# Two-jaw pneumatic parallel gripper

## Who needs it and why
- Plants that run their own transfer machines and move small machined parts between stations.
- Their fitters do the repairs, and a dead gripper stops a line.

## What it must do
- Move both jaws together, so that parts stay centred: 16 mm of travel in all, 8 mm for each jaw, at 80 mm/s.
- Hold a 2.5 kg part by friction alone, at a coefficient of 0.2 and with a fourfold margin.
- Grip with 245 N at each jaw, 25 mm below the finger face, on air at 6.9 bar.
- Take fingers that grip up to 50 mm below the finger face, for inside or outside gripping.
- Let the plant's clamp-on magnetic cylinder switches (about 2.8 mT) tell open from closed.

## What it must fit
- **Host plate, on one side:** two M6 screws 22.2 mm apart and two 4 mm dowels 63.5 mm apart, all on one line. The same M6 pair on the opposite side takes a guard.
- **Fingers in stock:** two M6 screws 25.4 mm apart, a 6.35 mm key midway between them, and 3.2 mm square side rails with 44.4 mm between.
- **Air:** M5 fittings, clear of both mounting sides.

## Limits
- Size, over the whole stroke and without fingers or fittings: 60 mm across, 95 mm along the travel, 120 mm high.
- Mass: 1.0 kg.
- Oil mist, 5 to 80 °C. The air is filtered but not oiled.

## Repair
- Every seal and guide bearing can be changed in the plant's workshop with hand tools and a small press.

## Business
- 600 a year.
- Cost to build: 400 euros at most.

---

## What 2.5 kg asks of the air

Two friction faces carry the part, so each jaw needs 4 × 2.5 × 9.81 / (2 × 0.2) = 245 N. That is the brief's own figure. The hard part is the finger length: a grip far below the guides tips each jaw and jams it against its bearings. The guides therefore settle how much force the cylinder must give.

## One cylinder or two, slides or shafts

| Choice | Option | Result |
|---|---|---|
| Drive | Two cylinders across the body, with racks and a pinion | About 300 N per jaw needs 24 mm bores. Two 25 mm bores with 3 mm walls fill 59 of the 60 mm, and double the pistons, rods and seals. Loses on cost and repair. |
| Drive | One upright cylinder with 45° wedges | At a friction of 0.1 a wedge passes on 0.9 / 1.1 = 82%. Of 349 N per jaw, 286 N is left, and the jaw needs 297 N. Loses. |
| Drive | One upright cylinder with two bell cranks on rollers | Little sliding, one piston. **Chosen.** |
| Guide | Jaws in a slide | In 95 mm of length a jaw gets at most 39.5 mm. At 50 mm the couple is 245 × 87 = 21.3 N m, or 540 N at each end. Friction takes 108 N, and 353 N is more than the cylinder gives. Loses. |
| Guide | Each jaw fixed to its own shaft, which runs in both ends of the body | The bearings stand 59 mm apart whatever the jaw's length. **Chosen.** |

## Bore and grip

With the grip at 25 mm, each shaft bearing takes (245 × 58.4 + 300 × 3.7) / 59.2 = 260 N. Two of them at a friction of 0.1 cost 52 N, so the jaw must be driven with 297 N.

A 32 mm bore with a 12.7 mm rod pulls only 468 N for both jaws. A 38.1 mm bore pulls 1013 mm² × 0.69 = 699 N, or 349 N per jaw. That leaves 52 N for seals and cranks, and 31 N with the grip at 50 mm. The piston pushes with 786 N, which opens the jaws.

## Cranks that copy the piston's stroke

Each crank has two equal arms at right angles, each ending in a fork round a 7 mm roller. Both rollers run on straight lines 11.1 mm from the pivot, so a jaw moves exactly as far as the piston: 8 mm for 39.6° of swing. Both inner forks run on the rod's one cross pin, which keeps the jaws centred. Those arms are 3.2 mm thick and lap past each other in a 7 mm slot.

At the ends of the stroke a roller presses with 393 / cos 19.8° = 418 N. Over 2.95 mm of contact that makes √(142 × 115,400 / (π × 3.5)) = 1220 MPa, which calls for hardened steel on both sides. The jaw's roller is twice as long and sees about 830 MPa.

## Shafts that never stick out

The shafts are 30 mm apart and 74.5 mm long, which is the body's 82.5 mm less one stroke. Their ends move between flush and 8 mm deep in the end blocks. A third bush in each jaw rides on the other jaw's shaft and stops roll.

The worst case is inside gripping at 50 mm with 393 N: (393 × 83.4 + 393 × 3.7) / 59.2 = 580 N at a bush. At the ends of the stroke the slanted forks also push each jaw up or down with 393 × tan 19.8° = 142 N, which adds about 80 N at one bush. That makes 660 N, or about 11 MPa. With the jaws open, the shaft bends at 660 × 28 / 83.9 = 220 MPa where it enters its jaw.

The shaft is pressed into the jaw, 0.025 to 0.045 mm tight over about 24 mm. To make room for that length, a boss on each jaw reaches 9.2 mm past the meeting face into a recess of the other. At 80 °C the aluminium grows 0.008 mm away from the steel, and the fit stays tight by at least 0.025 − 0.008 = 0.017 mm.

## Materials and processes at 600 a year

Such volumes don't repay casting tools, and the bores would need machining anyway. Flat and boxy pieces are milled from bar, and round ones are turned. The barrel is the exception: a year takes only 32 m of profile, but one die saves milling its lobes and rib on every piece.

| Pieces | Material | Process, and what it asks of the shape |
|---|---|---|
| Body, end blocks | aluminium 6061-T6 | Milled, anodised; pocket corners of 3.5 mm radius |
| Jaws | aluminium 7075-T6 | Milled, hard anodised; both shaft bores in one set-up |
| Barrel | aluminium 6063-T6 | Extruded, sawn, bored; one constant outside |
| Head, gland ring, rear cap, piston | aluminium 6061-T6 | Turned, then slotted or drilled where needed |
| Guide shafts | stainless steel 420 | Turned, hardened, ground between centres |
| Cranks | steel 16MnCr5 | Milled soft, case-hardened; fork flanks ground, with a relief behind them |
| Rollers; rod pin | steel 100Cr6; tool steel O1 | Turned, hardened, ground |
| Piston rod | stainless steel 303 | Turned, fork milled |
| Crank and rod bushes | phosphor bronze | Turned |
| Bumpers; label | FKM rubber; PET film | Die-cut; laser-cut |

Steel jaws would add about 2 × 38 cm³ × 5 g/cm³ = 0.38 kg and break the mass limit.

**Bought:** PTFE-lined guide bushes, dowels, screws, clips, O-rings, U-cups, wear strip, magnet ring and the two check valves in the box. The seals are of fluorocarbon, which stands the heat and the oil mist.

## Air in, switches outside

The opening port is in the rear cap. The closing port is in a rib on the barrel's +Y side, so both mounting sides stay flat. Its 2.5 mm hole passes 1013 × 80 mm³/s at 17 m/s, a twentieth of the speed of sound, which doesn't choke the stroke. No hose moves with a jaw, and there is no wiring on board.

A lost supply or a torn hose would let the part fall. Each gripper therefore comes with two M5 pilot-operated check valves, of 50 g at most, in its box. They screw straight into the ports, and each opens on air from the other port's hose. A hand vent on the cylinder's side of each valve lets the held air out for repairs. Like all fittings, they aren't in the model.

A ferrite ring in the piston works the switches through the aluminium barrel. As the air carries no oil, seals, shafts, forks and pivots are greased at assembly.

Closed, the jaws meet face to face. Open, a rubber bumper on the piston lands on the gland ring over the rod's seal, while the jaws' lugs are still 0.75 mm from the end blocks.

A fixed lip in place of that ring would shut the seal in behind the pressed bush, and both could only be changed with the head. The ring is 1.4 mm thick, and its two M2 screws stand outside the bumper's 24 mm. The bumper presses the ring on to the head, so the screws carry only the seal's drag.

## Building it and opening it again

1. Press the shafts, bushes and jaw pins into the jaws, and slide the two jaws together.
2. Press the rod's bush into the head from below, lay the seal on it from above and screw down the gland ring. Add the rod and piston, set them on the body, and lower the barrel over them. Four M4 bolts hold it.
3. Fit the cap and its retaining ring.
4. Turn the channel up. Slide each crank on to its roller and press in its pivot pin.
5. Drop in the closed jaws, slide on the end blocks, and drive their four M5 screws.

The check valves keep the cylinder under pressure even with the hoses off. Before any repair, with no part in the jaws, the air is therefore shut off and both hand vents are opened.

Four bolts bare the piston's seals. Two screws free an end block, and with both blocks off the jaws lift out. A worn guide bush is wrapped from strip, so it can be collapsed inward and drawn.

For the rod's seal and bush the cranks come out too, and the rod, head and piston lift out together. With the piston and rod off the head, two screws free the gland ring and the seal lifts out. A 17 mm drift then passes the seal's 17.5 mm pocket and pushes out the 19 mm bush. The fit grips with about 50 MPa, so at a friction of 0.15 that takes 50 × 448 mm² × 0.15 = 3.4 kN, which a small press gives.

## Check against the brief

| Target | Verdict |
|---|---|
| 16 mm travel, jaws together | Met: 8 mm each |
| 245 N at 25 mm; 2.5 kg | To be tested; estimate 260 N |
| Fingers to 50 mm | To be tested: the shaft bends at 220 MPa, but its press fit in the jaw is unproven under this load, and fatigue with the fit's notch effect must be worked out before release; grip estimate 245 N, just what 2.5 kg needs, so if tests at both ends of the stroke show less, the bore must grow |
| 80 mm/s | To be tested |
| Switches | To be tested; estimate 5 mT at 1.5 mm off the barrel |
| Host, fingers, ports | Met in nominal size: host screws 22.2 mm and dowels 63.5 mm apart on one line; finger screws 25.4 mm apart, key slot 6.35 mm, 44.4 mm between the 3.2 mm rebates; M5 ports on top and at +Y. Slot and rebates are drawn without play, so their tolerances must still be set |
| 60 × 95 × 120 mm | Met: 50.8 × 82.5 × 106.7 mm, open and closed |
| 1.0 kg | Met by estimate: 0.85 kg, or 0.95 kg with both check valves |
| 5 to 80 °C, oil mist, dry air | To be tested |
| Workshop repair | Met: the rod's seal lifts out once the gland ring is off, and the bush behind it presses out with 3.4 kN; four bolts bare the piston's and head's seals, the retaining ring frees the cap's, and guide bushes collapse inward |
| 400 euros | Not costed. The single cylinder, extruded barrel, bar stock and bought bushes serve it; the two check valves add to the bill. Quotes and assembly time must be added up before release |

**Weak spots, of which the first two stay open:**
- The grip lasts only as long as the air does, so the host's valve must hold pressure when its power fails, which the buyer has yet to confirm. No gripper may be released without its check valves and hand vents, which guard against a lost supply or a torn hose; how long the seals then hold a part has to be tested.
- Press fits alone hold the jaws on their shafts, and the rod's bush against 79 N from its seal. The bush's fit holds 3.4 kN; the shafts' fit awaits the test and the fatigue sum named above.
- The barrel has 2 mm of metal above the retaining ring's groove, where the standard asks for 3.8 mm. The ring carries only 786 N, which shears that metal at 786 / (π × 42.5 × 2) = 2.9 MPa, and 6063-T6 yields in shear at about 100 MPa.
- The pivot pins are driven out from the host side, so the gripper must come off its plate for that, as it does for the workshop anyway.

design.py (build123d, millimetres) builds the pieces and their assembly, and ends with product, the parts list, where each made piece names the folder of its shop programs. Part 1 of 2:

FILE: design.py
"""Two-jaw pneumatic parallel gripper: 38.1 mm bore, 16 mm of jaw travel, 6.9 bar.

X runs across the body, Y along the jaws' travel, Z up the cylinder. The piston rod turns two
bell cranks through rollers, and each crank moves one jaw as far as the piston goes."""

from math import atan, cos, degrees, radians, sin, tan

from build123d import *


# Fits and edges
EDGE = 0.3  # broken edges and lead-ins
PIN_PRESS = 0.02  # interference of dowels in reamed holes
RUN = 0.03  # play of ground running fits
SLIP = 0.05  # play of the end blocks' notches on their dowels, and of the wear strip in the bore
PLUG_PLAY = 0.08  # of head and cap in the anodised bore
SEAL_LEAD, SEAL_LEAD_ANGLE = 0.8, 30  # lead-in that a seal passes
PITCH = {2: 0.4, 4: 0.7, 5: 0.8, 6: 1.0}  # metric coarse threads
TAP_RUN_OUT, REAM_RUN_OUT = 3, 0.5  # drilled depth beyond a blind thread, and beyond a pin's seat

# Body
BODY_W, BODY_L, BODY_H = 50.8, 82.5, 36.5
BODY_Z = 17.5  # underside, above the finger face
CHANNEL_W, CHANNEL_H = 46, 24.2
STROKE = 8  # of the piston and of each jaw; open, the jaws are flush with the body's ends
PIVOT_Y, PIVOT_DROP = 11.1, 5.8  # side holes, from the middle and below the top
MOUNT_M, MOUNT_DEPTH = 6, 10  # ISO metric M6 in both sides
PIVOT_D, PIVOT_PIN_L = 4.76, 19  # 3/16 x 3/4 inch dowels, which pass clear through the 5 mm core of the M6 threads
KNOCK_OUT_D = 3  # through the shoulder behind a pivot pin
LEVER_SLOT_W, LEVER_SLOT_L = 10, 44  # long enough to slide a lever on to the rod's roller
ROD_WINDOW_W, ROD_WINDOW_L, POCKET_R = 18, 13.4, 3.5
HOST_DOWEL_D, HOST_DOWEL_DEPTH = 4, 6  # for ISO 2338 pins in the host face, which is the -X side and has no port
HEAD_DOWEL_D, HEAD_DOWEL_L, HEAD_DOWEL_SEAT = 3, 6, 3.5
HEAD_DOWELS = [(15.3, -5.8), (-15.3, 5.8)]
BODY_TOP = BODY_Z + BODY_H
CEILING = BODY_Z + CHANNEL_H
PIVOT_Z = BODY_TOP - PIVOT_DROP

# Guide shafts and end blocks
SHAFT_X, SHAFT_Z = 15, 33.4
GUIDE_D = 9.525  # 3/8 inch bushes
SHAFT_D, SHAFT_L = GUIDE_D - 0.035, BODY_L - STROKE
CENTRE_D, CENTRE_DEPTH, CENTRE_LEAD = 3, 4, 0.2  # hole in each shaft end
SHAFT_SEAT_D, SHAFT_PRESS, SHAFT_LEAD = 10, 0.035, 1  # the press seat is larger than the journals, which pass through it freely
COLLAR_D, COLLAR_T, COLLAR_SINK_D = 11.8, 1.5, 12.2  # the shaft is pressed home to its collar
BUSH_OD, BUSH_SEAT_D, BUSH_L = 11.95, 11.91, 6.35  # wrapped bush 3/8 x 15/32 x 1/4 inch: free size, and its housing
SHAFT_PASS_D, BUSH_SHOULDER = 10.3, 0.85  # the shoulder behind a bush: its hole and its thickness
BLOCK_MOUTH_D, BLOCK_MOUTH_DEPTH = 12, 8.5
BLOCK_W, BLOCK_H = CHANNEL_W - 0.2, 24  # free to line up on the shafts before it is screwed down
BLOCK_T = BLOCK_MOUTH_DEPTH + BUSH_L + BUSH_SHOULDER
BLOCK_SCREW_X, BLOCK_SCREW_INSET = 5.7, 9.5  # from the middle, and from the body's end
BLOCK_SCREW_M, BLOCK_SCREW_L, BLOCK_THREAD = 5, 16, 11
M5_CLEAR_D, M5_SINK_D, M5_SINK_DEPTH = 5.5, 9, 5.4  # for ISO 4762 heads
BLOCK_DOWEL_D, BLOCK_DOWEL_L, BLOCK_DOWEL_SEAT, BLOCK_NOTCH_DEPTH = 4, 8, 4.5, 4.5
BLOCK_DOWEL_INSET = 13  # from the body's end
BLOCK_SCREW_Y = BODY_L / 2 - BLOCK_SCREW_INSET

# Jaws
JAW_W, JAW_L, JAW_H = BODY_W, 33.2, 16.2
REBATE, KEY_W = 3.2, 6.35  # finger face: a rebate on each side, and a slot for a 1/4 inch key
SIDE_HOLE_D, SIDE_HOLE_Y, SIDE_HOLE_Z, SIDE_HOLE_DEPTH = 3, 24.3, 9, 6  # for the fingers' locating pins
FINGER_M, FINGER_PITCH, FINGER_DEPTH = 6, 25.4, 10  # finger screws, ISO metric M6
LUG_W, LUG_TOP, LUG_SETBACK = 45, CEILING - 0.5, 2.2  # the lug begins behind the meeting face
LUG_L = BODY_L / 2 - BLOCK_T - STROKE - 0.75  # to its outer face, which stays 0.75 off the end block when open
BOSS_X, BOSS_R = 7.5, 5.5  # the boss round the jaw's own shaft: its inner side, and the radius at its root
RECESS_Z, RECESS_R, LUG_GAP = JAW_H + 1, 3.5, 0.4  # the recess that takes the other jaw's boss, and the gap between them
FORK_GAP = 7  # slots for the levers in jaw and rod
LUG_SLOT_DEPTH = 10
PIN_D = 4  # the rollers' pins in jaws and rod
JAW_PIN_L, PULL_M, PULL_DEPTH = 14, 2.5, 4  # a dowel with a thread to draw it out by
JAW_PIN_Y, JAW_PIN_Z = PIVOT_Y - STROKE / 2, PIVOT_Z - PIVOT_Y
RECESS_X, RECESS_Y = BOSS_X - LUG_GAP, LUG_L - BUSH_L - BUSH_SHOULDER
BOSS_REACH, BOSS_Z = RECESS_Y - LUG_GAP, RECESS_Z + RECESS_R  # past the meeting face, for a seat of 24 mm; and its underside
SEAT_AT, COLLAR_AT = BODY_L / 2 - RECESS_Y, BODY_L / 2 + LUG_L - COLLAR_T  # along the shaft

# Levers: two equal arms, each a fork round a roller
ROLLER_D, ROLLER_BORE, ROLLER_EDGE = 7, PIN_D + RUN, 0.2
JAW_ROLLER_L = FORK_GAP - 0.3
ROD_ROLLER_L = JAW_ROLLER_L / 2  # one for each lever, as they turn opposite ways
LEVER_T, LEVER_HEEL, LEVER_REACH = 6.6, 5, 13.4
LEVER_HIP_AT, ROD_FORK_HIP, ROD_FORK_TIP, JAW_FORK_HIP = 8.5, 8, 5.7, 6.5  # the hips' distance from the pivot, then half widths; the thinner fork has the deeper prongs
LEVER_LAP_T, LEVER_LAP_R = 3.2, 0.5  # the inner arms lap over each other
LEVER_BORE, LEVER_TIP_R, LEVER_BLEND_R = 7, 0.8, 2.5
FORK_W, FORK_ROOT, FORK_RELIEF_W = ROLLER_D + 0.04, 9.5, 7.4  # ground flanks that end in a relief, which holds grease
LEVER_BUSH_L, LEVER_FLANGE_D, LEVER_FLANGE_T = 3.2, 8.5, 1.55
LEVER_BUSH_BORE, LEVER_BUSH_PRESS = PIVOT_D + 0.06, 0.025  # the bore closes 0.02 as the bush is pressed in
LEVER_TILT = degrees(atan(STROKE / 2 / PIVOT_Y))  # to each side of mid-stroke
LEVER_CORNERS = [
    (LEVER_HEEL, LEVER_HEEL), (-LEVER_HIP_AT, ROD_FORK_HIP), (-LEVER_REACH, ROD_FORK_TIP), (-LEVER_REACH, -ROD_FORK_TIP),
    (-JAW_FORK_HIP, -LEVER_HIP_AT), (-JAW_FORK_HIP, -LEVER_REACH), (JAW_FORK_HIP, -LEVER_REACH), (JAW_FORK_HIP, -LEVER_HIP_AT)]

# Barrel
BORE, BARREL_D, BARREL_H = 38.1, 46, 52.7
LOBE_D, LOBE_PITCH, NECK_R = 9.5, 38.1, 0.8
TIE_M, TIE_L, TIE_HOLE_D, TIE_SINK_D, TIE_SINK_DEPTH = 4, 55, 4.8, 7.4, 5
RING_GROOVE_D, RING_GROOVE_W = 42.5, 1.85  # DIN 472 for a 40 mm bore
RING_MARGIN = 2  # above the groove; less than the standard's 3.8, as the cap bears under 800 N
RING_T, RING_BACK, RING_LUG, RING_EYE_D, RING_GAP = 1.75, 3.9, 5.8, 2.5, 9
CAP_SEAT_D, HEAD_SEAT_D = 40, 41.5
PORT_M, PORT_DEPTH = 5, 5  # M5 air ports to ISO 16030
PORT_RIB_W, PORT_RIB_Y = 14, 27  # a rib on the +Y side carries the closing port, clear of both mounting faces
PORT_Z, PORT_DRILL_DEPTH, PORT_HOLE_D = 15.5, 6.3, 2.5
PORT_RELIEF_W = 3  # the port opens into a ramped groove, so that the piston's seals pass it unharmed
BARREL_DOWEL, BARREL_SOCKET_D = (4, 24.3), 3.3  # a third 3 mm dowel, in the rib's foot, lets the barrel seat one way only
LABEL_W, LABEL_H, LABEL_T, LABEL_R, LABEL_Z = 25.4, 40, 0.2, 1, 7.8
LABEL_ARC = degrees(2 * LABEL_W / BARREL_D)

# Head and rear cap
BARREL_RING = (35.5, 1.5)  # O-ring bore and cord
RING_ROOT_D, RING_SLOT_W = 35.7, 2  # its groove
HEAD_H, HEAD_FLANGE_T, HEAD_GROOVE_Z = 17, 3, 9.5
HEAD_NECK_D, HEAD_NECK_Z = 34, 13.5  # closing air passes round the neck to the piston
HEAD_RECESS_D, HEAD_RECESS_DEPTH = 26, 5.3  # room for the levers' tips
HEAD_RELIEF_W, HEAD_RELIEF_DEPTH = 8, 2  # room for the levers' backs
HEAD_SOCKET_D, HEAD_SOCKET_DEPTH = 3.1, 3.5  # for the dowels
ROD_BUSH_OD, ROD_BUSH_PRESS, ROD_BUSH_BORE, ROD_BUSH_L = 19, 0.05, 12.72, 7.5  # the bore closes 0.02 as the bush is pressed in
ROD_PASS_D = 13.5  # in the gland ring, which only its screws centre
GLAND_M, GLAND_SCREW_L, GLAND_THREAD, GLAND_PITCH = 2, 6, 5.5, 28  # the screws' heads stay outside the bumper
GLAND_HOLE_D, GLAND_SINK_D, GLAND_SCREW_HEAD_D = 2.4, 4.4, 3.8  # for ISO 2009 heads
CAP_SPIGOT_H, CAP_FLANGE_T, CAP_GROOVE_Z, CAP_BOSS_D, CAP_H = 4.8, 2, 1.3, 26, 10.4
SPANNER_D, SPANNER_PITCH, SPANNER_DEPTH = 3.1, 19, 4  # a 3 mm pin spanner holds the cap while a fitting is tightened
CAP_SEAT_DEPTH = RING_MARGIN + RING_GROOVE_W + CAP_FLANGE_T
CAP_Z = BODY_TOP + BARREL_H - CAP_SEAT_DEPTH - CAP_SPIGOT_H

# Piston and rod
CUP_SECTION, CUP_H, CUP_SLOT_W, CUP_FLARE, CUP_LIP = 2.4, 2.4, 2.8, 0.25, 0.8  # 3/32 inch U-cups
PISTON_D, PISTON_H, PISTON_LAND = 37.7, 14.4, 1.2
STRIP_W, STRIP_T, MAGNET_W, MAGNET_T, SPLIT = 4.6, 1.5, 3.1, 5, 1.5  # widths of the grooves, thicknesses of the rings
MAGNET_ROOM = 0.3  # the magnet lies so far under the wear strip, which bears on metal alone
BUMPER_OD, BUMPER_ID, BUMPER_T, BUMPER_SEAT = 24, 15, 2, 1
ROD_SIZE, ROD_PILOT_DEPTH = 12.7, 4
ROD_RING = (6, 1.5)  # O-ring bore and cord
ROD_POCKET_D, ROD_POCKET_DEPTH = 9.2, 1.2
PISTON_SCREW_M, PISTON_SCREW_L, ROD_THREAD = 5, 14, 11
ROD_NOSE, ROD_SLOT_DEPTH, ROD_FLATS, ROD_FLAT_H = 5, 15, 11.5, 10.5
ROD_PIN_HEAD_D, ROD_PIN_HEAD_T, ROD_PIN_L = 6, 1.2, 13.6
CLIP_GROOVE_D, CLIP_OD, CLIP_T, CLIP_GROOVE_W = 3.2, 7, 0.6, 0.65  # DIN 6799 size 3.2
ROD_D = ROD_SIZE - 0.04
ROD_PIN_D = PIN_D - RUN
CLIP_AT = ROD_FLATS + 0.1
CUP_ROOT_D = BORE - 2 * CUP_SECTION
ROD_CUP_D = ROD_SIZE + 2 * CUP_SECTION
GLAND_T = HEAD_H - HEAD_RECESS_DEPTH - ROD_BUSH_L - CUP_SLOT_W  # the gland ring closes the groove of the rod's seal
STRIP_ROOT_D = BORE - SLIP - 2 * STRIP_T
MAGNET_ROOT_D = STRIP_ROOT_D - 2 * (MAGNET_T + MAGNET_ROOM)
ROD_PIN_Z = PIVOT_Z + STROKE / 2
ROD_Z = ROD_PIN_Z - ROD_NOSE
PISTON_Z = BODY_TOP + HEAD_H + BUMPER_T - BUMPER_SEAT + STROKE
ROD_L = PISTON_Z + ROD_PILOT_DEPTH - ROD_Z

SIDES = (1, -1)
ON_BASE = (Align.CENTER, Align.CENTER, Align.MIN)
LOBES = [(a * LOBE_PITCH / 2, b * LOBE_PITCH / 2) for a in SIDES for b in SIDES]
BLOCK_SCREWS = [(a * BLOCK_SCREW_X, b * BLOCK_SCREW_Y) for b in SIDES for a in SIDES]
BLOCK_DOWELS = [(0, b * (BODY_L / 2 - BLOCK_DOWEL_INSET)) for b in SIDES]
SPANNER_HOLES = [(a * SPANNER_PITCH / 2, 0) for a in SIDES]
GLAND_SCREWS = [(a * GLAND_PITCH / 2, 0) for a in SIDES]
SEAL_LEAD_R = SEAL_LEAD * tan(radians(SEAL_LEAD_ANGLE))


def tap_drill(m):
    return m - PITCH[m]


def facing(point, normal):
    """The place of a hole's mouth in a face with this outward normal."""
    return Plane(origin=point, z_dir=normal).location


def half_section(*points):
    """The half section of a round piece about Z, from (diameter, z) corners."""
    with BuildSketch(Plane.XZ) as section:
        with BuildLine():
            Polyline(*[(d / 2, z) for d, z in points], close=True)
        make_face()
    return section.sketch


def plate_outline(width, length):
    """A rectangle with broken corners."""
    with BuildSketch() as outline:
        Rectangle(width, length)
        chamfer(outline.vertices(), EDGE)
    return outline.sketch


def fork_slot(depth):
    """The section of a slot for the levers, with a lead-in at its mouth on y = 0."""
    with BuildSketch() as section:
        Rectangle(FORK_GAP, depth, align=(Align.CENTER, Align.MIN))
        Trapezoid(FORK_GAP + 2 * EDGE, EDGE, 45, align=(Align.CENTER, Align.MIN))
    return section.sketch


def window_outline():
    """A cross: the levers' slot, and room for the rod's fork with its pin."""
    with BuildSketch() as outline:
        RectangleRounded(LEVER_SLOT_W, LEVER_SLOT_L, POCKET_R)
        RectangleRounded(ROD_WINDOW_W, ROD_WINDOW_L, POCKET_R)
    return outline.sketch


def notch_outline():
    """An end block's notch for its dowel. It runs out through the inner face, so that the block slides off the shafts."""
    with BuildSketch() as outline:
        SlotCenterPoint((0, -BLOCK_T), (0, -BLOCK_DOWEL_INSET), BLOCK_DOWEL_D + SLIP)
    return outline.sketch


def lug_outline():
    """A jaw's lug from above: a bar across the channel, and the boss that reaches past the meeting face."""
    side, root = LUG_W / 2, (-BOSS_X, LUG_SETBACK)
    with BuildSketch() as outline:
        Polygon((side, LUG_SETBACK), (side, LUG_L), (-side, LUG_L), (-side, -BOSS_REACH), (-BOSS_X, -BOSS_REACH), root, align=None)
        chamfer(outline.vertices().sort_by_distance(root)[1:], EDGE)
        fillet(outline.vertices().sort_by_distance(root)[0], BOSS_R)
    return outline.sketch


def recess_outline():
    """The floor of the recess for the other jaw's boss. It runs out through the lug's top and its inner face."""
    with BuildSketch(Plane.YZ.offset(RECESS_X)) as outline:
        with Locations((RECESS_Y, RECESS_Z)):
            RectangleRounded(RECESS_Y + LUG_SETBACK, LUG_TOP - RECESS_Z + 3 * RECESS_R, RECESS_R, align=(Align.MAX, Align.MIN))
    return outline.sketch


def barrel_outline():
    """The extruded section: a tube with four round lobes and the port's rib, blended in at their necks."""
    with BuildSketch() as outline:
        Circle(BARREL_D / 2)
        with Locations(*LOBES):
            Circle(LOBE_D / 2)
        RectangleRounded(PORT_RIB_W, PORT_RIB_Y, NECK_R, align=(Align.CENTER, Align.MIN))
        fillet([v for v in outline.vertices() if abs(Vector(v).length - BARREL_D / 2) < 0.01 and abs(v.Y) > 1], NECK_R)
    return outline.sketch


def lever_outline(fork_w=FORK_W):
    """The bell crank seen along its pivot: one fork points to the rod, the other down to the jaw."""
    with BuildSketch() as outline:
        Polygon(*LEVER_CORNERS, align=None)
        fillet(outline.vertices().sort_by_distance((LEVER_HEEL, LEVER_HEEL))[0], LEVER_HEEL)
        fillet([v for v in outline.vertices() if abs(min(v.X, v.Y) + LEVER_HIP_AT) < 0.01], LEVER_BLEND_R)
        with PolarLocations(FORK_ROOT, 2, start_angle=180, angular_range=180):
            SlotOverall(FORK_RELIEF_W, 2 * LEVER_BLEND_R, rotation=90, mode=Mode.SUBTRACT)
            Rectangle(LEVER_REACH, fork_w, align=(Align.MIN, Align.CENTER), mode=Mode.SUBTRACT)
        fillet([v for v in outline.vertices() if min(v.X, v.Y) < 0.01 - LEVER_REACH], LEVER_TIP_R)
    return outline.sketch


# Made pieces


def make_body():
    pivot_z = BODY_H - PIVOT_DROP
    with BuildPart() as body:
        extrude(plate_outline(BODY_W, BODY_L), BODY_H)
        chamfer(body.edges().group_by(Axis.Z)[0] + body.edges().group_by(Axis.Z)[-1], EDGE)
        # Channel for end blocks and jaw lugs
        Box(CHANNEL_W, BODY_L, CHANNEL_H, align=ON_BASE, mode=Mode.SUBTRACT)
        chamfer([e for e in body.edges().filter_by(Axis.Y).group_by(Axis.Z)[0] if abs(e.center().X) < CHANNEL_W / 2 + EDGE], EDGE)
        # Window for the levers and the rod
        with BuildSketch(Plane.XY.offset(CHANNEL_H)):
            add(window_outline())
        extrude(amount=BODY_H - CHANNEL_H, mode=Mode.SUBTRACT)
        ceiling = body.faces().filter_by(Axis.Z).filter_by_position(Axis.Z, CHANNEL_H - EDGE, CHANNEL_H + EDGE)[0]
        chamfer(ceiling.inner_wires()[0].edges(), EDGE)
        # Screws of the end blocks
        with Locations(*[(x, y, BODY_H) for x, y in BLOCK_SCREWS]):
            CounterBoreHole(M5_CLEAR_D / 2, M5_SINK_D / 2, M5_SINK_DEPTH, BODY_H)
        # Dowels of the end blocks
        with Locations(*[facing((x, y, CHANNEL_H), (0, 0, -1)) for x, y in BLOCK_DOWELS]):
            CounterSinkHole((BLOCK_DOWEL_D - PIN_PRESS) / 2, BLOCK_DOWEL_D / 2 + EDGE, BLOCK_DOWEL_SEAT + REAM_RUN_OUT, 90)
        # Threads of the tie bolts and dowels of the head
        with Locations(*[(x, y, BODY_H) for x, y in LOBES]):
            CounterSinkHole(TIE_M / 2, TIE_M / 2 + EDGE, BODY_H - CHANNEL_H, 90)
        with Locations(*[(x, y, BODY_H) for x, y in HEAD_DOWELS]):
            CounterSinkHole((HEAD_DOWEL_D - PIN_PRESS) / 2, HEAD_DOWEL_D / 2 + EDGE, HEAD_DOWEL_SEAT + REAM_RUN_OUT, 90)
        # Socket for the barrel's dowel
        with Locations((*BARREL_DOWEL, BODY_H)):
            CounterSinkHole(BARREL_SOCKET_D / 2, BARREL_SOCKET_D / 2 + EDGE, HEAD_SOCKET_DEPTH, 90)
        # Mounting threads in both sides
        with Locations(*[facing((a * BODY_W / 2, b * PIVOT_Y, pivot_z), (a, 0, 0)) for a in SIDES for b in SIDES]):
            CounterSinkHole(MOUNT_M / 2, MOUNT_M / 2 + EDGE, MOUNT_DEPTH, 90)
            Hole(tap_drill(MOUNT_M) / 2, MOUNT_DEPTH + TAP_RUN_OUT)
        # The pivot pins are pressed in from +X, up to a shoulder, and are driven out from -X
        with Locations(*[facing((BODY_W / 2, b * PIVOT_Y, pivot_z), (1, 0, 0)) for b in SIDES]):
            CounterBoreHole(KNOCK_OUT_D / 2, (PIVOT_D - PIN_PRESS) / 2, (BODY_W + PIVOT_PIN_L) / 2, BODY_W)
        # Dowel holes of the host face
        with Locations(*[facing((-BODY_W / 2, b * BLOCK_SCREW_Y, pivot_z), (-1, 0, 0)) for b in SIDES]):
            CounterSinkHole(HOST_DOWEL_D / 2, HOST_DOWEL_D / 2 + EDGE, HOST_DOWEL_DEPTH, 90)
    return body.part


def make_end_block():
    """Origin: the middle of the upper edge of the outer face, which looks to +Y."""
    bore_z = SHAFT_Z - CEILING
    with BuildPart() as block:
        with BuildSketch(Plane.XZ):
            with Locations((0, -BLOCK_H / 2)):
                add(plate_outline(BLOCK_W, BLOCK_H))
        extrude(amount=BLOCK_T)
        chamfer(block.edges().group_by(Axis.Y)[0] + block.edges().group_by(Axis.Y)[-1], EDGE)
        # Shaft bores: an open mouth, the bush's seat and its shoulder
        with Locations(*[facing((a * SHAFT_X, 0, bore_z), (0, 1, 0)) for a in SIDES]):
            CounterSinkHole(BLOCK_MOUTH_D / 2, BLOCK_MOUTH_D / 2 + EDGE, BLOCK_MOUTH_DEPTH, 90)
            CounterBoreHole(SHAFT_PASS_D / 2, BUSH_SEAT_D / 2, BLOCK_MOUTH_DEPTH + BUSH_L, BLOCK_T)
        with Locations(*[facing((a * SHAFT_X, -BLOCK_T, bore_z), (0, -1, 0)) for a in SIDES]):
            CounterSinkHole(SHAFT_PASS_D / 2, SHAFT_PASS_D / 2 + EDGE, BLOCK_T, 90)
        # Threads, and the notch for the dowel
        with Locations(*[(a * BLOCK_SCREW_X, -BLOCK_SCREW_INSET) for a in SIDES]):
            CounterSinkHole(BLOCK_SCREW_M / 2, BLOCK_SCREW_M / 2 + EDGE, BLOCK_THREAD, 90)
            Hole(tap_drill(BLOCK_SCREW_M) / 2, BLOCK_THREAD + TAP_RUN_OUT)
        extrude(notch_outline(), BLOCK_NOTCH_DEPTH, dir=(0, 0, -1), mode=Mode.SUBTRACT)
    return block.part


def make_jaw():
    """Origin: the middle of the lower edge of the meeting face. The jaw opens toward +Y."""
    with BuildPart() as jaw:
        with BuildSketch():
            with Locations((0, JAW_L / 2)):
                add(plate_outline(JAW_W, JAW_L))
        extrude(amount=JAW_H)
        chamfer([e for e in jaw.edges().group_by(Axis.Z)[-1] if e.center().Y > EDGE], EDGE)
        # Lug in the channel: its boss overhangs the other jaw, and its recess takes that jaw's boss
        with BuildSketch(Plane.XY.offset(JAW_H)):
            add(lug_outline())
        extrude(amount=LUG_TOP - JAW_H)
        chamfer(jaw.edges().group_by(Axis.Z)[0] + jaw.edges().group_by(Axis.Z)[-1], EDGE)
        Box(JAW_W, BOSS_REACH, BOSS_Z, align=(Align.CENTER, Align.MAX, Align.MIN), mode=Mode.SUBTRACT)
        extrude(recess_outline(), LUG_W / 2 - RECESS_X, mode=Mode.SUBTRACT)
        # Slot for the lever and its roller
        with BuildSketch(Plane(origin=(0, 0, LUG_TOP), x_dir=(1, 0, 0), z_dir=(0, 1, 0))):
            add(fork_slot(LUG_SLOT_DEPTH))
        extrude(amount=LUG_L, mode=Mode.SUBTRACT)
        # Finger face: two rebates and the key slot
        with Locations(*[(a * (JAW_W - REBATE) / 2, JAW_L / 2) for a in SIDES]):
            Box(REBATE, JAW_L, REBATE, align=ON_BASE, mode=Mode.SUBTRACT)
        with Locations((0, JAW_L / 2)):
            Box(KEY_W, JAW_L, REBATE, align=ON_BASE, mode=Mode.SUBTRACT)
        # Finger threads
        with Locations(*[facing((a * FINGER_PITCH / 2, JAW_L / 2, 0), (0, 0, -1)) for a in SIDES]):
            CounterSinkHole(FINGER_M / 2, FINGER_M / 2 + EDGE, FINGER_DEPTH, 90)
            Hole(tap_drill(FINGER_M) / 2, FINGER_DEPTH + TAP_RUN_OUT)
        # Pin holes in both sides
        with Locations(*[facing((a * JAW_W / 2, SIDE_HOLE_Y, SIDE_HOLE_Z), (a, 0, 0)) for a in SIDES]):
            CounterSinkHole(SIDE_HOLE_D / 2, SIDE_HOLE_D / 2 + EDGE, SIDE_HOLE_DEPTH, 90)
        # The roller's pin goes in from the recess, clear of both shaft bores
        with Locations(facing((RECESS_X, JAW_PIN_Y, JAW_PIN_Z), (1, 0, 0))):
            CounterSinkHole((PIN_D - PIN_PRESS) / 2, PIN_D / 2 + EDGE, RECESS_X + JAW_PIN_L / 2, 90)
        # Seat of the jaw's own shaft, with its collar sunk in the outer face
        with Locations(facing((-SHAFT_X, LUG_L, SHAFT_Z), (0, 1, 0))):
            Hole(COLLAR_SINK_D / 2, COLLAR_T)
        with Locations(facing((-SHAFT_X, LUG_L - COLLAR_T, SHAFT_Z), (0, 1, 0))):
            CounterSinkHole(SHAFT_SEAT_D / 2, SHAFT_SEAT_D / 2 + EDGE, LUG_L + BOSS_REACH, 90)
        # Seat and shoulder of the bush for the other shaft
        with Locations(facing((SHAFT_X, LUG_L, SHAFT_Z), (0, 1, 0))):
            CounterSinkHole(BUSH_SEAT_D / 2, BUSH_SEAT_D / 2 + EDGE, BUSH_L, 90)
        with Locations(facing((SHAFT_X, RECESS_Y, SHAFT_Z), (0, -1, 0))):
            CounterSinkHole(SHAFT_PASS_D / 2, SHAFT_PASS_D / 2 + EDGE, BUSH_SHOULDER, 90)
    return jaw.part


def make_guide_shaft():
    """Along Z. The end at z = 0 is flush with its end block while the jaws are closed."""
    seat_d, collar_top = SHAFT_SEAT_D + SHAFT_PRESS, COLLAR_AT + COLLAR_T
    with BuildPart() as shaft:
        # Two journals, and between them the press seat with its lead-in and its collar
        revolve(half_section(
            (0, 0), (SHAFT_D - 2 * EDGE, 0), (SHAFT_D, EDGE), (SHAFT_D, SEAT_AT), (seat_d, SEAT_AT + SHAFT_LEAD),
            (seat_d, COLLAR_AT), (COLLAR_D, COLLAR_AT), (COLLAR_D, collar_top), (SHAFT_D, collar_top),
            (SHAFT_D, SHAFT_L - EDGE), (SHAFT_D - 2 * EDGE, SHAFT_L), (0, SHAFT_L)), Axis.Z)
        fillet([e for e in shaft.edges().filter_by(GeomType.CIRCLE).filter_by_position(Axis.Z, COLLAR_AT - EDGE, collar_top + EDGE)
                if e.radius < COLLAR_D / 2 - EDGE], EDGE)
        with Locations(facing((0, 0, 0), (0, 0, -1)), (0, 0, SHAFT_L)):
            CounterSinkHole(CENTRE_D / 2, CENTRE_D / 2 + CENTRE_LEAD, CENTRE_DEPTH, 60)
    return shaft.part


def make_lever():
    """Pivot along Z; the lapped fork points to -X and the jaw's fork to -Y"""
    with BuildPart() as lever:
        extrude(lever_outline(), LEVER_T / 2, both=True)
        with BuildSketch(Plane.XZ):
            with Locations((-JAW_FORK_HIP, LEVER_T / 2 - LEVER_LAP_T)):
                RectangleRounded(LEVER_REACH, LEVER_T, LEVER_LAP_R, align=(Align.MAX, Align.MAX))
        extrude(amount=LEVER_REACH, both=True, mode=Mode.SUBTRACT)
        with Locations(*[facing((0, 0, a * LEVER_T / 2), (0, 0, a)) for a in SIDES]):
            CounterSinkHole(LEVER_BORE / 2, LEVER_BORE / 2 + EDGE, LEVER_T, 90)
    return lever.part


def make_lever_bush():
    """The flange stands on z = 0 and spaces the lever in its slot"""
    seat_d, bore = LEVER_BORE + LEVER_BUSH_PRESS, LEVER_BUSH_BORE
    with BuildPart() as bush:
        revolve(half_section(
            (bore, -LEVER_BUSH_L), (seat_d - 2 * EDGE, -LEVER_BUSH_L), (seat_d, EDGE - LEVER_BUSH_L), (seat_d, 0),
            (LEVER_FLANGE_D, 0), (LEVER_FLANGE_D, LEVER_FLANGE_T),
            (bore + 2 * EDGE, LEVER_FLANGE_T), (bore, LEVER_FLANGE_T - EDGE)), Axis.Z)
    return bush.part


def roller(length):
    """A hardened ring that turns on its pin and rolls along a fork's flank, from z = 0 upward."""
    with BuildPart() as ring:
        Cylinder(ROLLER_D / 2, length, align=ON_BASE)
        chamfer(ring.edges().filter_by(GeomType.CIRCLE), ROLLER_EDGE)
        with Locations(facing((0, 0, 0), (0, 0, -1)), (0, 0, length)):
            CounterSinkHole(ROLLER_BORE / 2, ROLLER_BORE / 2 + EDGE, length, 90)
    return ring.part


def make_rod_roller():
    """Two lie side by side in the rod's fork"""
    return roller(ROD_ROLLER_L)


def make_jaw_roller():
    """It fills the slot in a jaw's lug"""
    return roller(JAW_ROLLER_L)


def make_barrel():
    seat_z, groove_z = BARREL_H - CAP_SEAT_DEPTH, BARREL_H - RING_MARGIN
    eased_d, relief_z, relief_top = BORE + 2 * SEAL_LEAD_R, PORT_Z - PORT_RELIEF_W / 2, PORT_Z + PORT_RELIEF_W / 2
    with BuildPart() as barrel:
        extrude(barrel_outline(), BARREL_H)
        # Bore with the seats of head and cap, the port's relief and the groove of the retaining ring
        revolve(half_section(
            (0, 0), (HEAD_SEAT_D + 2 * EDGE, 0), (HEAD_SEAT_D, EDGE), (HEAD_SEAT_D, HEAD_FLANGE_T),
            (eased_d, HEAD_FLANGE_T), (BORE, HEAD_FLANGE_T + SEAL_LEAD),
            (BORE, relief_z - SEAL_LEAD), (eased_d, relief_z), (eased_d, relief_top), (BORE, relief_top + SEAL_LEAD),
            (BORE, seat_z - SEAL_LEAD), (eased_d, seat_z), (CAP_SEAT_D, seat_z),
            (CAP_SEAT_D, groove_z - RING_GROOVE_W), (RING_GROOVE_D, groove_z - RING_GROOVE_W),
            (RING_GROOVE_D, groove_z), (CAP_SEAT_D, groove_z),
            (CAP_SEAT_D, BARREL_H - EDGE), (CAP_SEAT_D + 2 * EDGE, BARREL_H), (0, BARREL_H)), Axis.Z, mode=Mode.SUBTRACT)
        # The tie bolts' heads are sunk in the lobes
        with Locations(*[(x, y, BARREL_H) for x, y in LOBES]):
            CounterBoreHole(TIE_HOLE_D / 2, TIE_SINK_D / 2, TIE_SINK_DEPTH, BARREL_H)
        # Closing port
        with Locations(facing((0, PORT_RIB_Y, PORT_Z), (0, 1, 0))):
            CounterSinkHole(PORT_M / 2, PORT_M / 2 + EDGE, PORT_DEPTH, 90)
            CounterBoreHole(PORT_HOLE_D / 2, tap_drill(PORT_M) / 2, PORT_DRILL_DEPTH, PORT_RIB_Y)
        # Seat of the dowel
        with Locations(facing((*BARREL_DOWEL, 0), (0, 0, -1))):
            CounterSinkHole((HEAD_DOWEL_D - PIN_PRESS) / 2, HEAD_DOWEL_D / 2 + EDGE, HEAD_DOWEL_SEAT + REAM_RUN_OUT, 90)
    return barrel.part


def make_head():
    """Closes the barrel's lower end, and holds the rod's bush and seal. No air passes through it, so it works either way round"""
    flange_d, plug_d, seat_d = HEAD_SEAT_D - 0.2, BORE - PLUG_PLAY, ROD_BUSH_OD
    seal_z, face_z = HEAD_RECESS_DEPTH + ROD_BUSH_L, HEAD_H - GLAND_T
    with BuildPart() as head:
        revolve(half_section(
            (HEAD_RECESS_D, 0), (flange_d, 0), (flange_d, HEAD_FLANGE_T), (plug_d, HEAD_FLANGE_T),
            (plug_d, HEAD_GROOVE_Z), (RING_ROOT_D, HEAD_GROOVE_Z),
            (RING_ROOT_D, HEAD_GROOVE_Z + RING_SLOT_W), (plug_d, HEAD_GROOVE_Z + RING_SLOT_W),
            (plug_d, HEAD_NECK_Z - EDGE), (plug_d - 2 * EDGE, HEAD_NECK_Z), (HEAD_NECK_D, HEAD_NECK_Z), (HEAD_NECK_D, face_z),
            (ROD_CUP_D + 2 * EDGE, face_z), (ROD_CUP_D, face_z - EDGE), (ROD_CUP_D, seal_z), (seat_d, seal_z),
            (seat_d, HEAD_RECESS_DEPTH + EDGE), (seat_d + 2 * EDGE, HEAD_RECESS_DEPTH), (HEAD_RECESS_D, HEAD_RECESS_DEPTH)), Axis.Z)
        Box(HEAD_RELIEF_W, flange_d, HEAD_RELIEF_DEPTH, align=ON_BASE, mode=Mode.SUBTRACT)
        with Locations(*[facing((x, y, 0), (0, 0, -1)) for x, y in HEAD_DOWELS]):
            CounterSinkHole(HEAD_SOCKET_D / 2, HEAD_SOCKET_D / 2 + EDGE, HEAD_SOCKET_DEPTH, 90)
        # Threads of the gland ring's screws
        with Locations(*[(x, y, face_z) for x, y in GLAND_SCREWS]):
            CounterSinkHole(GLAND_M / 2, GLAND_M / 2 + EDGE, GLAND_THREAD, 90)
            Hole(tap_drill(GLAND_M) / 2, GLAND_THREAD + TAP_RUN_OUT)
    return head.part


def make_gland_ring():
    """Keeps the rod's seal in the head, and comes off to let it out. The piston's bumper lands on it"""
    with BuildPart() as ring:
        Cylinder(HEAD_NECK_D / 2, GLAND_T, align=ON_BASE)
        Cylinder(ROD_PASS_D / 2, GLAND_T, align=ON_BASE, mode=Mode.SUBTRACT)
        chamfer(ring.edges().filter_by(GeomType.CIRCLE), EDGE)
        with Locations(*[(x, y, GLAND_T) for x, y in GLAND_SCREWS]):
            CounterSinkHole(GLAND_HOLE_D / 2, GLAND_SINK_D / 2, GLAND_T, 90)
    return ring.part


def make_rod_bush():
    """Guides the rod and backs its seal"""
    with BuildPart() as bush:
        Cylinder((ROD_BUSH_OD + ROD_BUSH_PRESS) / 2, ROD_BUSH_L, align=ON_BASE)
        chamfer(bush.edges().filter_by(GeomType.CIRCLE).sort_by(Axis.Z)[-1], EDGE)
        with Locations(facing((0, 0, 0), (0, 0, -1))):
            CounterSinkHole(ROD_BUSH_BORE / 2, ROD_BUSH_BORE / 2 + EDGE, ROD_BUSH_L, 90)
    return bush.part


def make_rear_cap():
    """Sunk in the barrel's upper end, with the opening port in its boss"""
    plug_d, flange_d, flange_top = BORE - PLUG_PLAY, CAP_SEAT_D - 0.2, CAP_SPIGOT_H + CAP_FLANGE_T
    with BuildPart() as cap:
        revolve(half_section(
            (0, 0), (plug_d - 2 * EDGE, 0), (plug_d, EDGE), (plug_d, CAP_GROOVE_Z), (RING_ROOT_D, CAP_GROOVE_Z),
            (RING_ROOT_D, CAP_GROOVE_Z + RING_SLOT_W), (plug_d, CAP_GROOVE_Z + RING_SLOT_W),
            (plug_d, CAP_SPIGOT_H), (flange_d, CAP_SPIGOT_H), (flange_d, flange_top), (CAP_BOSS_D, flange_top),
            (CAP_BOSS_D, CAP_H - EDGE), (CAP_BOSS_D - 2 * EDGE, CAP_H), (0, CAP_H)), Axis.Z)
        with Locations((0, 0, CAP_H)):
            CounterSinkHole(PORT_M / 2, PORT_M / 2 + EDGE, PORT_DEPTH, 90)
            Hole(tap_drill(PORT_M) / 2, CAP_H)
        with Locations(*[(x, y, CAP_H) for x, y in SPANNER_HOLES]):
            Hole(SPANNER_D / 2, SPANNER_DEPTH)
    return cap.part


def make_piston():
    """Two seal grooves, with the wear strip and the magnet between them"""
    grooves = [(CUP_ROOT_D, PISTON_LAND + CUP_SLOT_W / 2, CUP_SLOT_W), (CUP_ROOT_D, PISTON_H - PISTON_LAND - CUP_SLOT_W / 2, CUP_SLOT_W),
               (STRIP_ROOT_D, PISTON_H / 2, STRIP_W), (MAGNET_ROOT_D, PISTON_H / 2, MAGNET_W)]
    with BuildPart() as piston:
        Cylinder(PISTON_D / 2, PISTON_H, align=ON_BASE)
        chamfer(piston.edges().filter_by(GeomType.CIRCLE), EDGE)
        for root_d, z, width in grooves:
            with BuildSketch(Plane.XZ):
                with Locations((root_d / 2, z)):
                    Rectangle(PISTON_D, width, align=(Align.MIN, Align.CENTER))
            revolve(axis=Axis.Z, mode=Mode.SUBTRACT)
        # Seats of the bumpers
        with Locations(facing((0, 0, 0), (0, 0, -1)), (0, 0, PISTON_H)):
            Hole(BUMPER_OD / 2, BUMPER_SEAT)
        # Pilot for the rod with an O-ring in its floor, and the screw's counterbore
        with Locations(facing((0, 0, BUMPER_SEAT), (0, 0, -1))):
            CounterSinkHole(ROD_SIZE / 2, ROD_SIZE / 2 + EDGE, ROD_PILOT_DEPTH - BUMPER_SEAT, 90)
            Hole(ROD_POCKET_D / 2, ROD_PILOT_DEPTH - BUMPER_SEAT + ROD_POCKET_DEPTH)
        with Locations((0, 0, PISTON_H)):
            CounterBoreHole(M5_CLEAR_D / 2, M5_SINK_D / 2, M5_SINK_DEPTH, PISTON_H)
    return piston.part


def make_piston_rod():
    """Forked at its lower end for the levers"""
    with BuildPart() as rod:
        revolve(half_section(
            (0, 0), (ROD_D - 2 * EDGE, 0), (ROD_D, EDGE),
            (ROD_D, ROD_L - SEAL_LEAD), (ROD_D - 2 * SEAL_LEAD_R, ROD_L), (0, ROD_L)), Axis.Z)
        with BuildSketch(Plane.XZ):
            add(fork_slot(ROD_SLOT_DEPTH))
        extrude(amount=ROD_SIZE, both=True, mode=Mode.SUBTRACT)
        with Locations(*[(a * (ROD_FLATS + ROD_SIZE) / 2, 0) for a in SIDES]):
            Box(ROD_SIZE, ROD_SIZE, ROD_FLAT_H, align=ON_BASE, mode=Mode.SUBTRACT)
        with Locations(facing((-ROD_FLATS / 2, 0, ROD_NOSE), (-1, 0, 0))):
            CounterSinkHole(PIN_D / 2, PIN_D / 2 + EDGE, ROD_SIZE, 90)
        with Locations((0, 0, ROD_L)):
            CounterSinkHole(PISTON_SCREW_M / 2, PISTON_SCREW_M / 2 + EDGE, ROD_THREAD, 90)
            Hole(tap_drill(PISTON_SCREW_M) / 2, ROD_THREAD + TAP_RUN_OUT)
    return rod.part


def make_rod_pin():
    """The head lies below z = 0"""
    with BuildPart() as pin:
        revolve(half_section(
            (0, -ROD_PIN_HEAD_T), (ROD_PIN_HEAD_D, -ROD_PIN_HEAD_T), (ROD_PIN_HEAD_D, 0), (ROD_PIN_D, 0),
            (ROD_PIN_D, CLIP_AT), (CLIP_GROOVE_D, CLIP_AT), (CLIP_GROOVE_D, CLIP_AT + CLIP_GROOVE_W), (ROD_PIN_D, CLIP_AT + CLIP_GROOVE_W),
            (ROD_PIN_D, ROD_PIN_L - EDGE), (ROD_PIN_D - 2 * EDGE, ROD_PIN_L), (0, ROD_PIN_L)), Axis.Z)
    return pin.part


def make_bumper():
    """A rubber ring in each face of the piston. The lower one ends the opening stroke; the upper one stands clear and only guards the cap"""
    with BuildPart() as bumper:
        with BuildSketch():
            Circle(BUMPER_OD / 2)
            Circle(BUMPER_ID / 2, mode=Mode.SUBTRACT)
        extrude(amount=BUMPER_T)
    return bumper.part


def make_label():
    """Blank film, bent round the barrel on its -Y side."""
    with BuildPart() as label:
        with BuildSketch(Plane.XZ.rotated((0, 0, -90 - LABEL_ARC / 2))):
            with Locations((BARREL_D / 2, 0)):
                Rectangle(LABEL_T, LABEL_H, align=Align.MIN)
        revolve(axis=Axis.Z, revolution_arc=LABEL_ARC)
        fillet(label.edges().sort_by(SortBy.LENGTH)[:4], LABEL_R)
    return label.part


# Bought parts


def make_cap_screw(m, length):
    """ISO 4762 (DIN 912), bearing on z = 0."""
    head_d, key = {4: (7, 3), 5: (8.5, 4)}[m]
    with BuildPart() as screw:
        Cylinder(head_d / 2, m, align=ON_BASE)
        chamfer(screw.edges().sort_by(Axis.Z)[-1], m / 10)
        Cylinder(m / 2, length, align=(Align.CENTER, Align.CENTER, Align.MAX))
        chamfer(screw.edges().sort_by(Axis.Z)[0], 0.12 * m)
        with BuildSketch(Plane.XY.offset(m)):
            RegularPolygon(key / 2, 6, major_radius=False)
        extrude(amount=-0.55 * m, mode=Mode.SUBTRACT)
    return screw.part


def make_gland_screw():
    """ISO 2009, slotted and countersunk, with its head flush with z = 0."""
    m, head_d, slot = GLAND_M, GLAND_SCREW_HEAD_D, 0.5
    with BuildPart() as screw:
        revolve(half_section(
            (0, -GLAND_SCREW_L), (0.76 * m, -GLAND_SCREW_L), (m, 0.12 * m - GLAND_SCREW_L), (m, (m - GLAND_SINK_D) / 2),
            (head_d, (head_d - GLAND_SINK_D) / 2), (head_d, 0), (0, 0)), Axis.Z)
        Box(GLAND_SINK_D, slot, slot, align=(Align.CENTER, Align.CENTER, Align.MAX), mode=Mode.SUBTRACT)
    return screw.part


def make_dowel(d, length):
    """ISO 2338 or ISO 8734, from z = 0 upward."""
    with BuildPart() as dowel:
        Cylinder(d / 2, length, align=ON_BASE)
        chamfer(dowel.edges().filter_by(GeomType.CIRCLE), d / 10)
    return dowel.part


def make_pull_dowel():
    """A dowel with a thread in its upper end."""
    with BuildPart() as dowel:
        add(make_dowel(PIN_D, JAW_PIN_L))
        with Locations((0, 0, JAW_PIN_L)):
            Hole(PULL_M / 2, PULL_DEPTH)
    return dowel.part


def make_o_ring(bore, cord):
    with BuildPart() as ring:
        Torus((bore + cord) / 2, cord / 2)
    return ring.part


def make_guide_bush():
    with BuildPart() as bush:
        Cylinder(BUSH_OD / 2, BUSH_L, align=ON_BASE)
        Cylinder(GUIDE_D / 2, BUSH_L, align=ON_BASE, mode=Mode.SUBTRACT)
        chamfer(bush.edges().filter_by(GeomType.CIRCLE), EDGE)
    return bush.part


def make_u_cup(bore):
    """Heel on z = 0; both lips flare out past the walls of the groove."""
    outside, flare, lip = bore + 2 * CUP_SECTION, 2 * CUP_FLARE, 2 * CUP_LIP
    with BuildPart() as cup:
        revolve(half_section(
            (bore, 0), (outside, 0), (outside, CUP_H / 2), (outside + flare, CUP_H - CUP_FLARE), (outside + flare, CUP_H),
            (outside + flare - lip, CUP_H), (outside - lip, CUP_H / 2), (bore + lip, CUP_H / 2), (bore - flare + lip, CUP_H),
            (bore - flare, CUP_H), (bore - flare, CUP_H - CUP_FLARE), (bore, CUP_H / 2)), Axis.Z)
    return cup.part


def make_split_ring(bore, thickness, width):
    """A strip that is wrapped into a groove of the piston."""
    with BuildPart() as ring:
        with BuildSketch():
            Circle(bore / 2 + thickness)
            Circle(bore / 2, mode=Mode.SUBTRACT)
            Rectangle(bore, SPLIT, align=(Align.MIN, Align.CENTER), mode=Mode.SUBTRACT)
        extrude(amount=width / 2, both=True)
    return ring.part


def make_retaining_ring():
    """DIN 472, as it sits in its groove."""
    outer, taper = RING_GROOVE_D / 2, RING_BACK / 5
    eye_r, lug_r = outer - RING_LUG + RING_EYE_D, RING_EYE_D
    with BuildPart() as ring:
        with BuildSketch():
            Circle(outer)
            with Locations((0, taper)):
                Circle(outer - RING_BACK + taper, mode=Mode.SUBTRACT)
            Rectangle(RING_GAP + lug_r, outer, align=(Align.CENTER, Align.MIN), mode=Mode.SUBTRACT)
            with Locations(*[(a * (RING_GAP / 2 + lug_r), (eye_r ** 2 - (RING_GAP / 2 + lug_r) ** 2) ** 0.5) for a in SIDES]):
                Circle(lug_r)
                Circle(RING_EYE_D / 2, mode=Mode.SUBTRACT)
        extrude(amount=RING_T)
    return ring.part


def make_e_clip():
    """DIN 6799, open toward +X."""
    with BuildPart() as clip:
        with BuildSketch():
            Circle(CLIP_OD / 2)
            Circle(CLIP_GROOVE_D / 2, mode=Mode.SUBTRACT)
            Rectangle(CLIP_OD, 0.84 * CLIP_GROOVE_D, align=(Align.MIN, Align.CENTER), mode=Mode.SUBTRACT)
        extrude(amount=CLIP_T)
    return clip.part

if __name__ == "__main__":
    body, end_block, jaw, guide_shaft = make_body(), make_end_block(), make_jaw(), make_guide_shaft()
    lever, lever_bush, barrel, head, rod_bush = make_lever(), make_lever_bush(), make_barrel(), make_head(), make_rod_bush()
    rear_cap, piston, piston_rod, rod_pin = make_rear_cap(), make_piston(), make_piston_rod(), make_rod_pin()
    bumper, label, guide_bush = make_bumper(), make_label(), make_guide_bush()
    tie_bolt, block_screw = make_cap_screw(TIE_M, TIE_L), make_cap_screw(BLOCK_SCREW_M, BLOCK_SCREW_L)
    piston_screw = make_cap_screw(PISTON_SCREW_M, PISTON_SCREW_L)
    rod_roller, jaw_roller = make_rod_roller(), make_jaw_roller()
    gland_ring, gland_screw = make_gland_ring(), make_gland_screw()
    pivot_pin, jaw_pin = make_dowel(PIVOT_D, PIVOT_PIN_L), make_pull_dowel()
    block_dowel, head_dowel = make_dowel(BLOCK_DOWEL_D, BLOCK_DOWEL_L), make_dowel(HEAD_DOWEL_D, HEAD_DOWEL_L)
    barrel_ring, rod_ring = make_o_ring(*BARREL_RING), make_o_ring(*ROD_RING)
    piston_seal, rod_seal = make_u_cup(CUP_ROOT_D), make_u_cup(ROD_SIZE)
    wear_strip, magnet_ring = make_split_ring(STRIP_ROOT_D, STRIP_T, STRIP_W - 0.1), make_split_ring(MAGNET_ROOT_D, MAGNET_T, MAGNET_W - 0.1)
    retaining_ring, e_clip = make_retaining_ring(), make_e_clip()

    # Side A is at +Y; side B is the same, turned half round the cylinder.
    halves = [Rot(0, 0, 0), Rot(0, 0, 180)]
    along_x, along_y, upside_down = Rot(0, 90, 0), Rot(-90, 0, 0), Rot(180, 0, 0)
    at_lever = Pos(0, PIVOT_Y, PIVOT_Z) * Rot(-LEVER_TILT, 0, 0) * Plane.YZ.location
    at_top, at_piston = Pos(0, 0, BODY_TOP), Pos(0, 0, PISTON_Z)
    block_bush_y = BODY_L / 2 - BLOCK_MOUTH_DEPTH - BUSH_L

    assembly = Compound(children=[
        Pos(0, 0, BODY_Z) * body,  # Body-1
        *[half * Pos(0, BODY_L / 2, CEILING) * end_block for half in halves],  # End block
        *[half * Pos(a * SHAFT_X, block_bush_y, SHAFT_Z) * along_y * guide_bush for half in halves for a in SIDES],  # Guide bush
        *[Pos(x, y, CEILING + BLOCK_DOWEL_SEAT - BLOCK_DOWEL_L) * block_dowel for x, y in BLOCK_DOWELS],  # Block dowel
        *[Pos(x, y, BODY_TOP - M5_SINK_DEPTH) * block_screw for x, y in BLOCK_SCREWS],  # Block screw
        *[half * jaw for half in halves],  # Jaw
        *[half * Pos(-SHAFT_X, -BODY_L / 2, SHAFT_Z) * along_y * guide_shaft for half in halves],  # Guide shaft
        *[half * Pos(SHAFT_X, LUG_L - BUSH_L, SHAFT_Z) * along_y * guide_bush for half in halves],  # Guide bush
        *[half * Pos(-JAW_PIN_L / 2, JAW_PIN_Y, JAW_PIN_Z) * along_x * jaw_pin for half in halves],  # Jaw pin
        *[half * Pos(-JAW_ROLLER_L / 2, JAW_PIN_Y, JAW_PIN_Z) * along_x * jaw_roller for half in halves],  # Jaw roller
        *[half * at_lever * lever for half in halves],  # Lever
        *[half * at_lever * turn * Pos(0, 0, LEVER_T / 2) * lever_bush for half in halves for turn in (Rot(), upside_down)],  # Lever bush
        *[Pos(-PIVOT_PIN_L / 2, b * PIVOT_Y, PIVOT_Z) * along_x * pivot_pin for b in SIDES],  # Pivot pin
        Pos(0, 0, ROD_Z) * piston_rod,  # Piston rod-1
        Pos(-ROD_FLATS / 2, 0, ROD_PIN_Z) * along_x * rod_pin,  # Rod pin-1
        *[half * Pos(FORK_GAP / 4 - ROD_ROLLER_L / 2, 0, ROD_PIN_Z) * along_x * rod_roller for half in halves],  # Rod roller
        Pos(CLIP_AT - ROD_FLATS / 2, 0, ROD_PIN_Z) * along_x * e_clip,  # E-clip-1
        *[at_top * Pos(x, y, -HEAD_DOWEL_SEAT) * head_dowel for x, y in HEAD_DOWELS],  # Head dowel
        at_top * head,  # Head-1
        at_top * Pos(0, 0, HEAD_RECESS_DEPTH) * rod_bush,  # Rod bush-1
        at_top * Pos(0, 0, HEAD_RECESS_DEPTH + ROD_BUSH_L) * rod_seal,  # Rod seal-1
        at_top * Pos(0, 0, HEAD_H - GLAND_T) * gland_ring,  # Gland ring-1
        *[at_top * Pos(x, y, HEAD_H) * gland_screw for x, y in GLAND_SCREWS],  # Gland screw
        at_top * Pos(0, 0, HEAD_GROOVE_Z + RING_SLOT_W / 2) * barrel_ring,  # Barrel O-ring-1
        at_piston * piston,  # Piston-1
        at_piston * Pos(0, 0, PISTON_LAND + CUP_SLOT_W) * upside_down * piston_seal,  # Piston seal-1
        at_piston * Pos(0, 0, PISTON_H - PISTON_LAND - CUP_SLOT_W) * piston_seal,  # Piston seal-2
        at_piston * Pos(0, 0, PISTON_H / 2) * magnet_ring,  # Magnet ring-1
        at_piston * Pos(0, 0, PISTON_H / 2) * Rot(0, 0, 180) * wear_strip,  # Wear strip-1
        *[at_piston * Pos(0, 0, z) * bumper for z in (BUMPER_SEAT - BUMPER_T, PISTON_H - BUMPER_SEAT)],  # Bumper
        at_piston * Pos(0, 0, ROD_PILOT_DEPTH + ROD_POCKET_DEPTH / 2) * rod_ring,  # Rod O-ring-1
        at_piston * Pos(0, 0, PISTON_H - M5_SINK_DEPTH) * piston_screw,  # Piston screw-1
        at_top * barrel,  # Barrel-1
        at_top * Pos(*BARREL_DOWEL, HEAD_DOWEL_SEAT - HEAD_DOWEL_L) * head_dowel,  # Barrel dowel-1
        *[at_top * Pos(x, y, BARREL_H - TIE_SINK_DEPTH) * tie_bolt for x, y in LOBES],  # Tie bolt
        Pos(0, 0, CAP_Z) * rear_cap,  # Rear cap-1
        Pos(0, 0, CAP_Z + CAP_GROOVE_Z + RING_SLOT_W / 2) * barrel_ring,  # Barrel O-ring-2
        Pos(0, 0, CAP_Z + CAP_SPIGOT_H + CAP_FLANGE_T) * retaining_ring,  # Retaining ring-1
        at_top * Pos(0, 0, LABEL_Z) * label,  # Label-1
    ])

    X, Y, Z = [1, 0, 0], [0, 1, 0], [0, 0, 1]
    BACK_X, BACK_Y, DOWN = [-1, 0, 0], [0, -1, 0], [0, 0, -1]
    tilt_sin, tilt_cos = sin(radians(LEVER_TILT)), cos(radians(LEVER_TILT))
    SIDE_NAMES = [("A", 1, 1), ("B", 2, -1)]  # name, copy number, sign of Y
    FINGER_REACH = 50  # the furthest grip point below the finger face
    LEVER_SLIDE = 4.2  # along its fork, until a lever is clear of the rod's roller

    def put(copies, way=None, travel=30, **more):
        return {"put": copies.split(", "), **({"from": way, "travel": travel} if way else {}), **more}

    def side_groups(name, n, s):
        return [
            {"group": f"lever {name}", "steps": [
                put(f"Lever-{n}"), put(f"Lever bush-{2 * n - 1}", [s, 0, 0], 10), put(f"Lever bush-{2 * n}", [-s, 0, 0], 10)]},
            {"group": f"block {name}", "steps": [
                put(f"End block-{n}"), put(f"Guide bush-{2 * n - 1}, Guide bush-{2 * n}", [0, s, 0], 25)]},
            {"group": f"jaw {name}", "steps": [
                put(f"Jaw-{n}"), put(f"Guide shaft-{n}", [0, s, 0], 65), put(f"Guide bush-{4 + n}", [0, s, 0], 15),
                put(f"Jaw roller-{n}", Z, 15), put(f"Jaw pin-{n}", [s, 0, 0], 40)]},
        ]

    def lever_steps(name, n, s):
        """One hand lifts the lever into the window and slides its fork on to the rod's roller; the other presses the pivot pin home."""
        off_roller = [0, s * LEVER_SLIDE * tilt_cos, -LEVER_SLIDE * tilt_sin]
        return [put(f"@lever {name}", path=[off_roller, [0, 0, -45]]), put(f"Pivot pin-{n}", X, 42)]

    # Supply: filtered air at 1.4 to 6.9 bar from the host's 5/2 valve; there are no electrics on board.
    # Two M5 pilot-operated check valves with hand vents come in the box, and screw straight into the ports.
    # The port in the rear cap opens the jaws (786 N on the piston); the port in the barrel's rib closes them (699 N).
    # Lubrication: greased for life at assembly with lithium EP grease, NLGI 2, on the rollers and their pins, the forks and their reliefs,
    # the pivots, the guide shafts, the rod, the bore and the seals. The forks can be greased again between the open jaws.
    product = {
        "name": "Pneumatic parallel gripper, 38.1 mm bore",
        "yearly": 600,
        "pieces": {
            "Body": {"folder": "body", "material": "aluminium 6061-T6", "finish": "#29282a anodised"},
            "End block": {"folder": "end_block", "material": "aluminium 6061-T6", "finish": "#262626 anodised"},
            "Jaw": {"folder": "jaw", "material": "aluminium 7075-T6", "finish": "#30312e hard anodised"},
            "Guide shaft": {"folder": "guide_shaft", "material": "stainless steel 420", "finish": "stainless steel"},
            "Lever": {"folder": "lever", "material": "case-hardening steel 16MnCr5", "finish": "blackened steel"},
            "Rod roller": {"folder": "rod_roller", "material": "bearing steel 100Cr6", "finish": "steel"},
            "Jaw roller": {"folder": "jaw_roller", "material": "bearing steel 100Cr6", "finish": "steel"},
            "Lever bush": {"folder": "lever_bush", "material": "phosphor bronze", "finish": "bronze"},
            "Barrel": {"folder": "barrel", "material": "aluminium 6063-T6", "finish": "anodised aluminium"},
            "Head": {"folder": "head", "material": "aluminium 6061-T6", "finish": "anodised aluminium"},
            "Rod bush": {"folder": "rod_bush", "material": "phosphor bronze", "finish": "bronze"},
            "Gland ring": {"folder": "gland_ring", "material": "aluminium 6061-T6", "finish": "anodised aluminium"},
            "Rear cap": {"folder": "rear_cap", "material": "aluminium 6061-T6", "finish": "anodised aluminium"},
            "Piston": {"folder": "piston", "material": "aluminium 6061-T6", "finish": "aluminium"},
            "Piston rod": {"folder": "piston_rod", "material": "stainless steel 303", "finish": "stainless steel"},
            "Rod pin": {"folder": "rod_pin", "material": "tool steel O1", "finish": "blackened steel"},
            "Bumper": {"folder": "bumper", "material": "rubber FKM", "finish": "black rubber"},
            "Label": {"folder": "label", "material": "PET", "finish": "#e4e0e0 plastic"},
            "Guide bush": {"bought": "PTFE-lined wrapped bronze bush 3/8 x 15/32 x 1/4 in", "material": "phosphor bronze", "finish": "bronze", "grams": 1.7},
            "Piston seal": {"bought": "U-cup lip seal FKM 1-5/16 x 1-1/2 x 3/32 in", "material": "rubber FKM", "finish": "black rubber", "grams": 1},
            "Rod seal": {"bought": "U-cup lip seal FKM 1/2 x 11/16 x 3/32 in", "material": "rubber FKM", "finish": "black rubber", "grams": 0.4},
            "Wear strip": {"bought": "split PTFE piston wear strip 4.5 x 1.5", "material": "PTFE", "finish": "brown plastic", "grams": 1.6, "flexible": True},
            "Magnet ring": {"bought": "split nitrile-bonded ferrite magnet ring 24.5 x 34.5 x 3, axially magnetised", "material": "rubber NBR", "finish": "dark grey rubber", "grams": 5},
            "Retaining ring": {"bought": "internal retaining ring (circlip) DIN 472 40 x 1.75", "material": "spring steel", "finish": "blackened steel", "grams": 5.3, "flexible": True},
            "E-clip": {"bought": f"DIN6799 {CLIP_GROOVE_D}"},
            "Barrel O-ring": {"bought": "ORING {}x{}".format(*BARREL_RING), "material": "rubber FKM"},
            "Rod O-ring": {"bought": "ORING {}x{}".format(*ROD_RING), "material": "rubber FKM"},
            "Tie bolt": {"bought": f"ISO4762 M{TIE_M}x{TIE_L}"},  # this length is sold to DIN 912, with the same head
            "Block screw": {"bought": f"ISO4762 M{BLOCK_SCREW_M}x{BLOCK_SCREW_L}", "finish": "blackened steel"},
            "Piston screw": {"bought": f"ISO4762 M{PISTON_SCREW_M}x{PISTON_SCREW_L}"},
            "Gland screw": {"bought": f"slotted countersunk screw ISO 2009 M{GLAND_M} x {GLAND_SCREW_L}", "material": "stainless steel 304", "finish": "stainless steel", "grams": 0.2},
            "Pivot pin": {"bought": "hardened dowel pin ASME B18.8.2 3/16 x 3/4 in", "material": "bearing steel 100Cr6", "finish": "steel", "grams": 2.6},
            "Jaw pin": {"bought": f"hardened pull dowel pin {PIN_D} x {JAW_PIN_L} with M{PULL_M} extraction thread", "material": "bearing steel 100Cr6", "finish": "steel", "grams": 1.2},
